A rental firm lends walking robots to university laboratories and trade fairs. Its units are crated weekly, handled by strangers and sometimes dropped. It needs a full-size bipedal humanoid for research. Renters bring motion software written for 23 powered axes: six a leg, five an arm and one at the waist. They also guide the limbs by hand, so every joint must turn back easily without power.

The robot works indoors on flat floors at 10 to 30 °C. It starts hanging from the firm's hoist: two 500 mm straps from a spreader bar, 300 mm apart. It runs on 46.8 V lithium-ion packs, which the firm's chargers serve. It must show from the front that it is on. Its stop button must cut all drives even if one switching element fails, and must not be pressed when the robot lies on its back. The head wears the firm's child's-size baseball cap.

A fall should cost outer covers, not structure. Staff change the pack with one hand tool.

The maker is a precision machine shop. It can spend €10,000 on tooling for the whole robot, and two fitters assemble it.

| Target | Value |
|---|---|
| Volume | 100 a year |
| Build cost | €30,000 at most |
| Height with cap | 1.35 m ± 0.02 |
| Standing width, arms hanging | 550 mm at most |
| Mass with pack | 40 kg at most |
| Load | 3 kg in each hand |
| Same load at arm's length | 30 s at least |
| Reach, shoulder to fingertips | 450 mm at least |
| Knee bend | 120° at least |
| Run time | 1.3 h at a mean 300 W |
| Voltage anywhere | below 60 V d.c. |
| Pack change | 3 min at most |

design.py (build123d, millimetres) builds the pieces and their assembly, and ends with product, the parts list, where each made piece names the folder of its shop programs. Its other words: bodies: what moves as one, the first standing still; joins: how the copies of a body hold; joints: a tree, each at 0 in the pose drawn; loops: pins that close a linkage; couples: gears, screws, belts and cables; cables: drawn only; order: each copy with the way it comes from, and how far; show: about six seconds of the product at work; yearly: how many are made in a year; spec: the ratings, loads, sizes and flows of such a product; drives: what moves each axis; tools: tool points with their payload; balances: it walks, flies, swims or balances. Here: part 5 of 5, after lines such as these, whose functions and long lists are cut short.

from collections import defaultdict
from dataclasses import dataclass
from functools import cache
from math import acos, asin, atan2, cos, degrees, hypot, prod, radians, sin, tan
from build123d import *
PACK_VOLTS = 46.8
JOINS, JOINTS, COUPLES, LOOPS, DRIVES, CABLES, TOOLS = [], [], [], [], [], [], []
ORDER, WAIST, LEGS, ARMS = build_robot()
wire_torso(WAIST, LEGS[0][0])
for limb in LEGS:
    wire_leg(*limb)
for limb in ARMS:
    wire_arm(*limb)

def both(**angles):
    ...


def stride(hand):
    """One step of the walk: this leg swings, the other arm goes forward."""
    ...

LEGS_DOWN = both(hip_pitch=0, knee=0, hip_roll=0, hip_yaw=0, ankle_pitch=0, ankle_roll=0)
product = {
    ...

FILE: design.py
    # Pack rail: 46.8 V (39 to 54.6), 60 A peak, from the battery through its dock on the power board and a 60 A fuse. The pack's button switches
    #   the robot on and off; the pack is charged outside it.
    # Drive rail: the pack rail behind a relay and six switching transistors in series; one slow fuse for each limb. The waist hangs on the left leg's.
    #   A leg: 30 A fuse, 2 x 1.5 mm2, 50 A for 2 s (all motors stalled at their peak: 21 A, with the waist 24).
    #   An arm: 20 A fuse, 2 x 1.25 mm2, 33 A for 2 s (all five stalled: 18 A). Behind the knee the same cores feed the two ankle drivers, 7 A stalled;
    #   in PTFE they bear the leg fuse's 30 A.
    #   Each driver reports its current; over longer times the computer holds a leg to 20 A, an arm to 12 A and the whole to the pack's 60 A.
    #   Above 56.5 V a chopper on the power board switches the brake resistor in: 12 A, 680 W.
    # Bus: one RS-485 pair in each limb's lead, from its own transceiver; 120 ohm on the power board, and in a plug in the last actuator's free socket.
    # Each motor: three pins soldered to its own driver board (six transistors; 25 A peak large, 22 A small), and two for its thermistor, by which
    #   the driver turns down a drive that is held over its rating.
    #   That leaves about a minute on one leg (hip roll 43 N m) or with 3 kg at full reach (shoulder 18), and 15 s on one forefoot (ankle 35).
    #   Both its encoders are chips under that board. The lead comes in at one socket, and leaves from the other through the hollow bolt.
    # 12 V rail, 3.5 A, converted on the power board ahead of the relay: computer and fan (one lead), chest lamp (one lead), the relay's coil.
    # 5 V from the computer, 0.1 A: the inertial sensor, by its USB lead. A second USB lead reaches the power board's bridge to the four buses.
    # Stop button: one normally closed contact feeds the transistors' gates, the other the relay's coil, so either cuts all drives; the computer
    #   stays on. It reads both stages back, and has to arm the relay again after each stop.
    # There are no brakes.
    "cables": CABLES,
    "order": ORDER,
    "show": [
        {"light": True, "seconds": 0.2}, {"move": both(shoulder_roll=12), "seconds": 0.3}, stride(1), stride(-1),
        {"move": {**LEGS_DOWN, **both(shoulder_pitch=12, shoulder_roll=75, elbow=0), "waist": 0,
                  "left hip pitch": 20, "left knee": 35, "left hip roll": 35, "left hip yaw": 30, "left ankle roll": -15}, "seconds": 0.9},
        {"move": {**LEGS_DOWN, **both(shoulder_pitch=55, shoulder_roll=12, elbow=35, forearm_roll=-80), "waist": 35,
                  "right hip pitch": 20, "right knee": 35, "right hip roll": 20, "right hip yaw": 25, "right ankle roll": 15}, "seconds": 0.9},
        {"move": {**LEGS_DOWN, **both(forearm_roll=0), "waist": 0, "left shoulder pitch": 0, "left elbow": 0,
                  "right shoulder pitch": 100, "right shoulder roll": 35, "right shoulder yaw": -35, "right elbow": 70}, "seconds": 0.9},
        {"move": {"right shoulder yaw": 15, "left shoulder yaw": -20}, "seconds": 0.5},
        {"move": both(shoulder_pitch=0, shoulder_roll=12, shoulder_yaw=0, elbow=0), "seconds": 0.8}, {"move": both(shoulder_roll=0), "seconds": 0.3}],
    "spec": {"grams": 35000, "size": [458, None, 1350], "volts": PACK_VOLTS, "watts": 300, "run_hours": 1.3}}
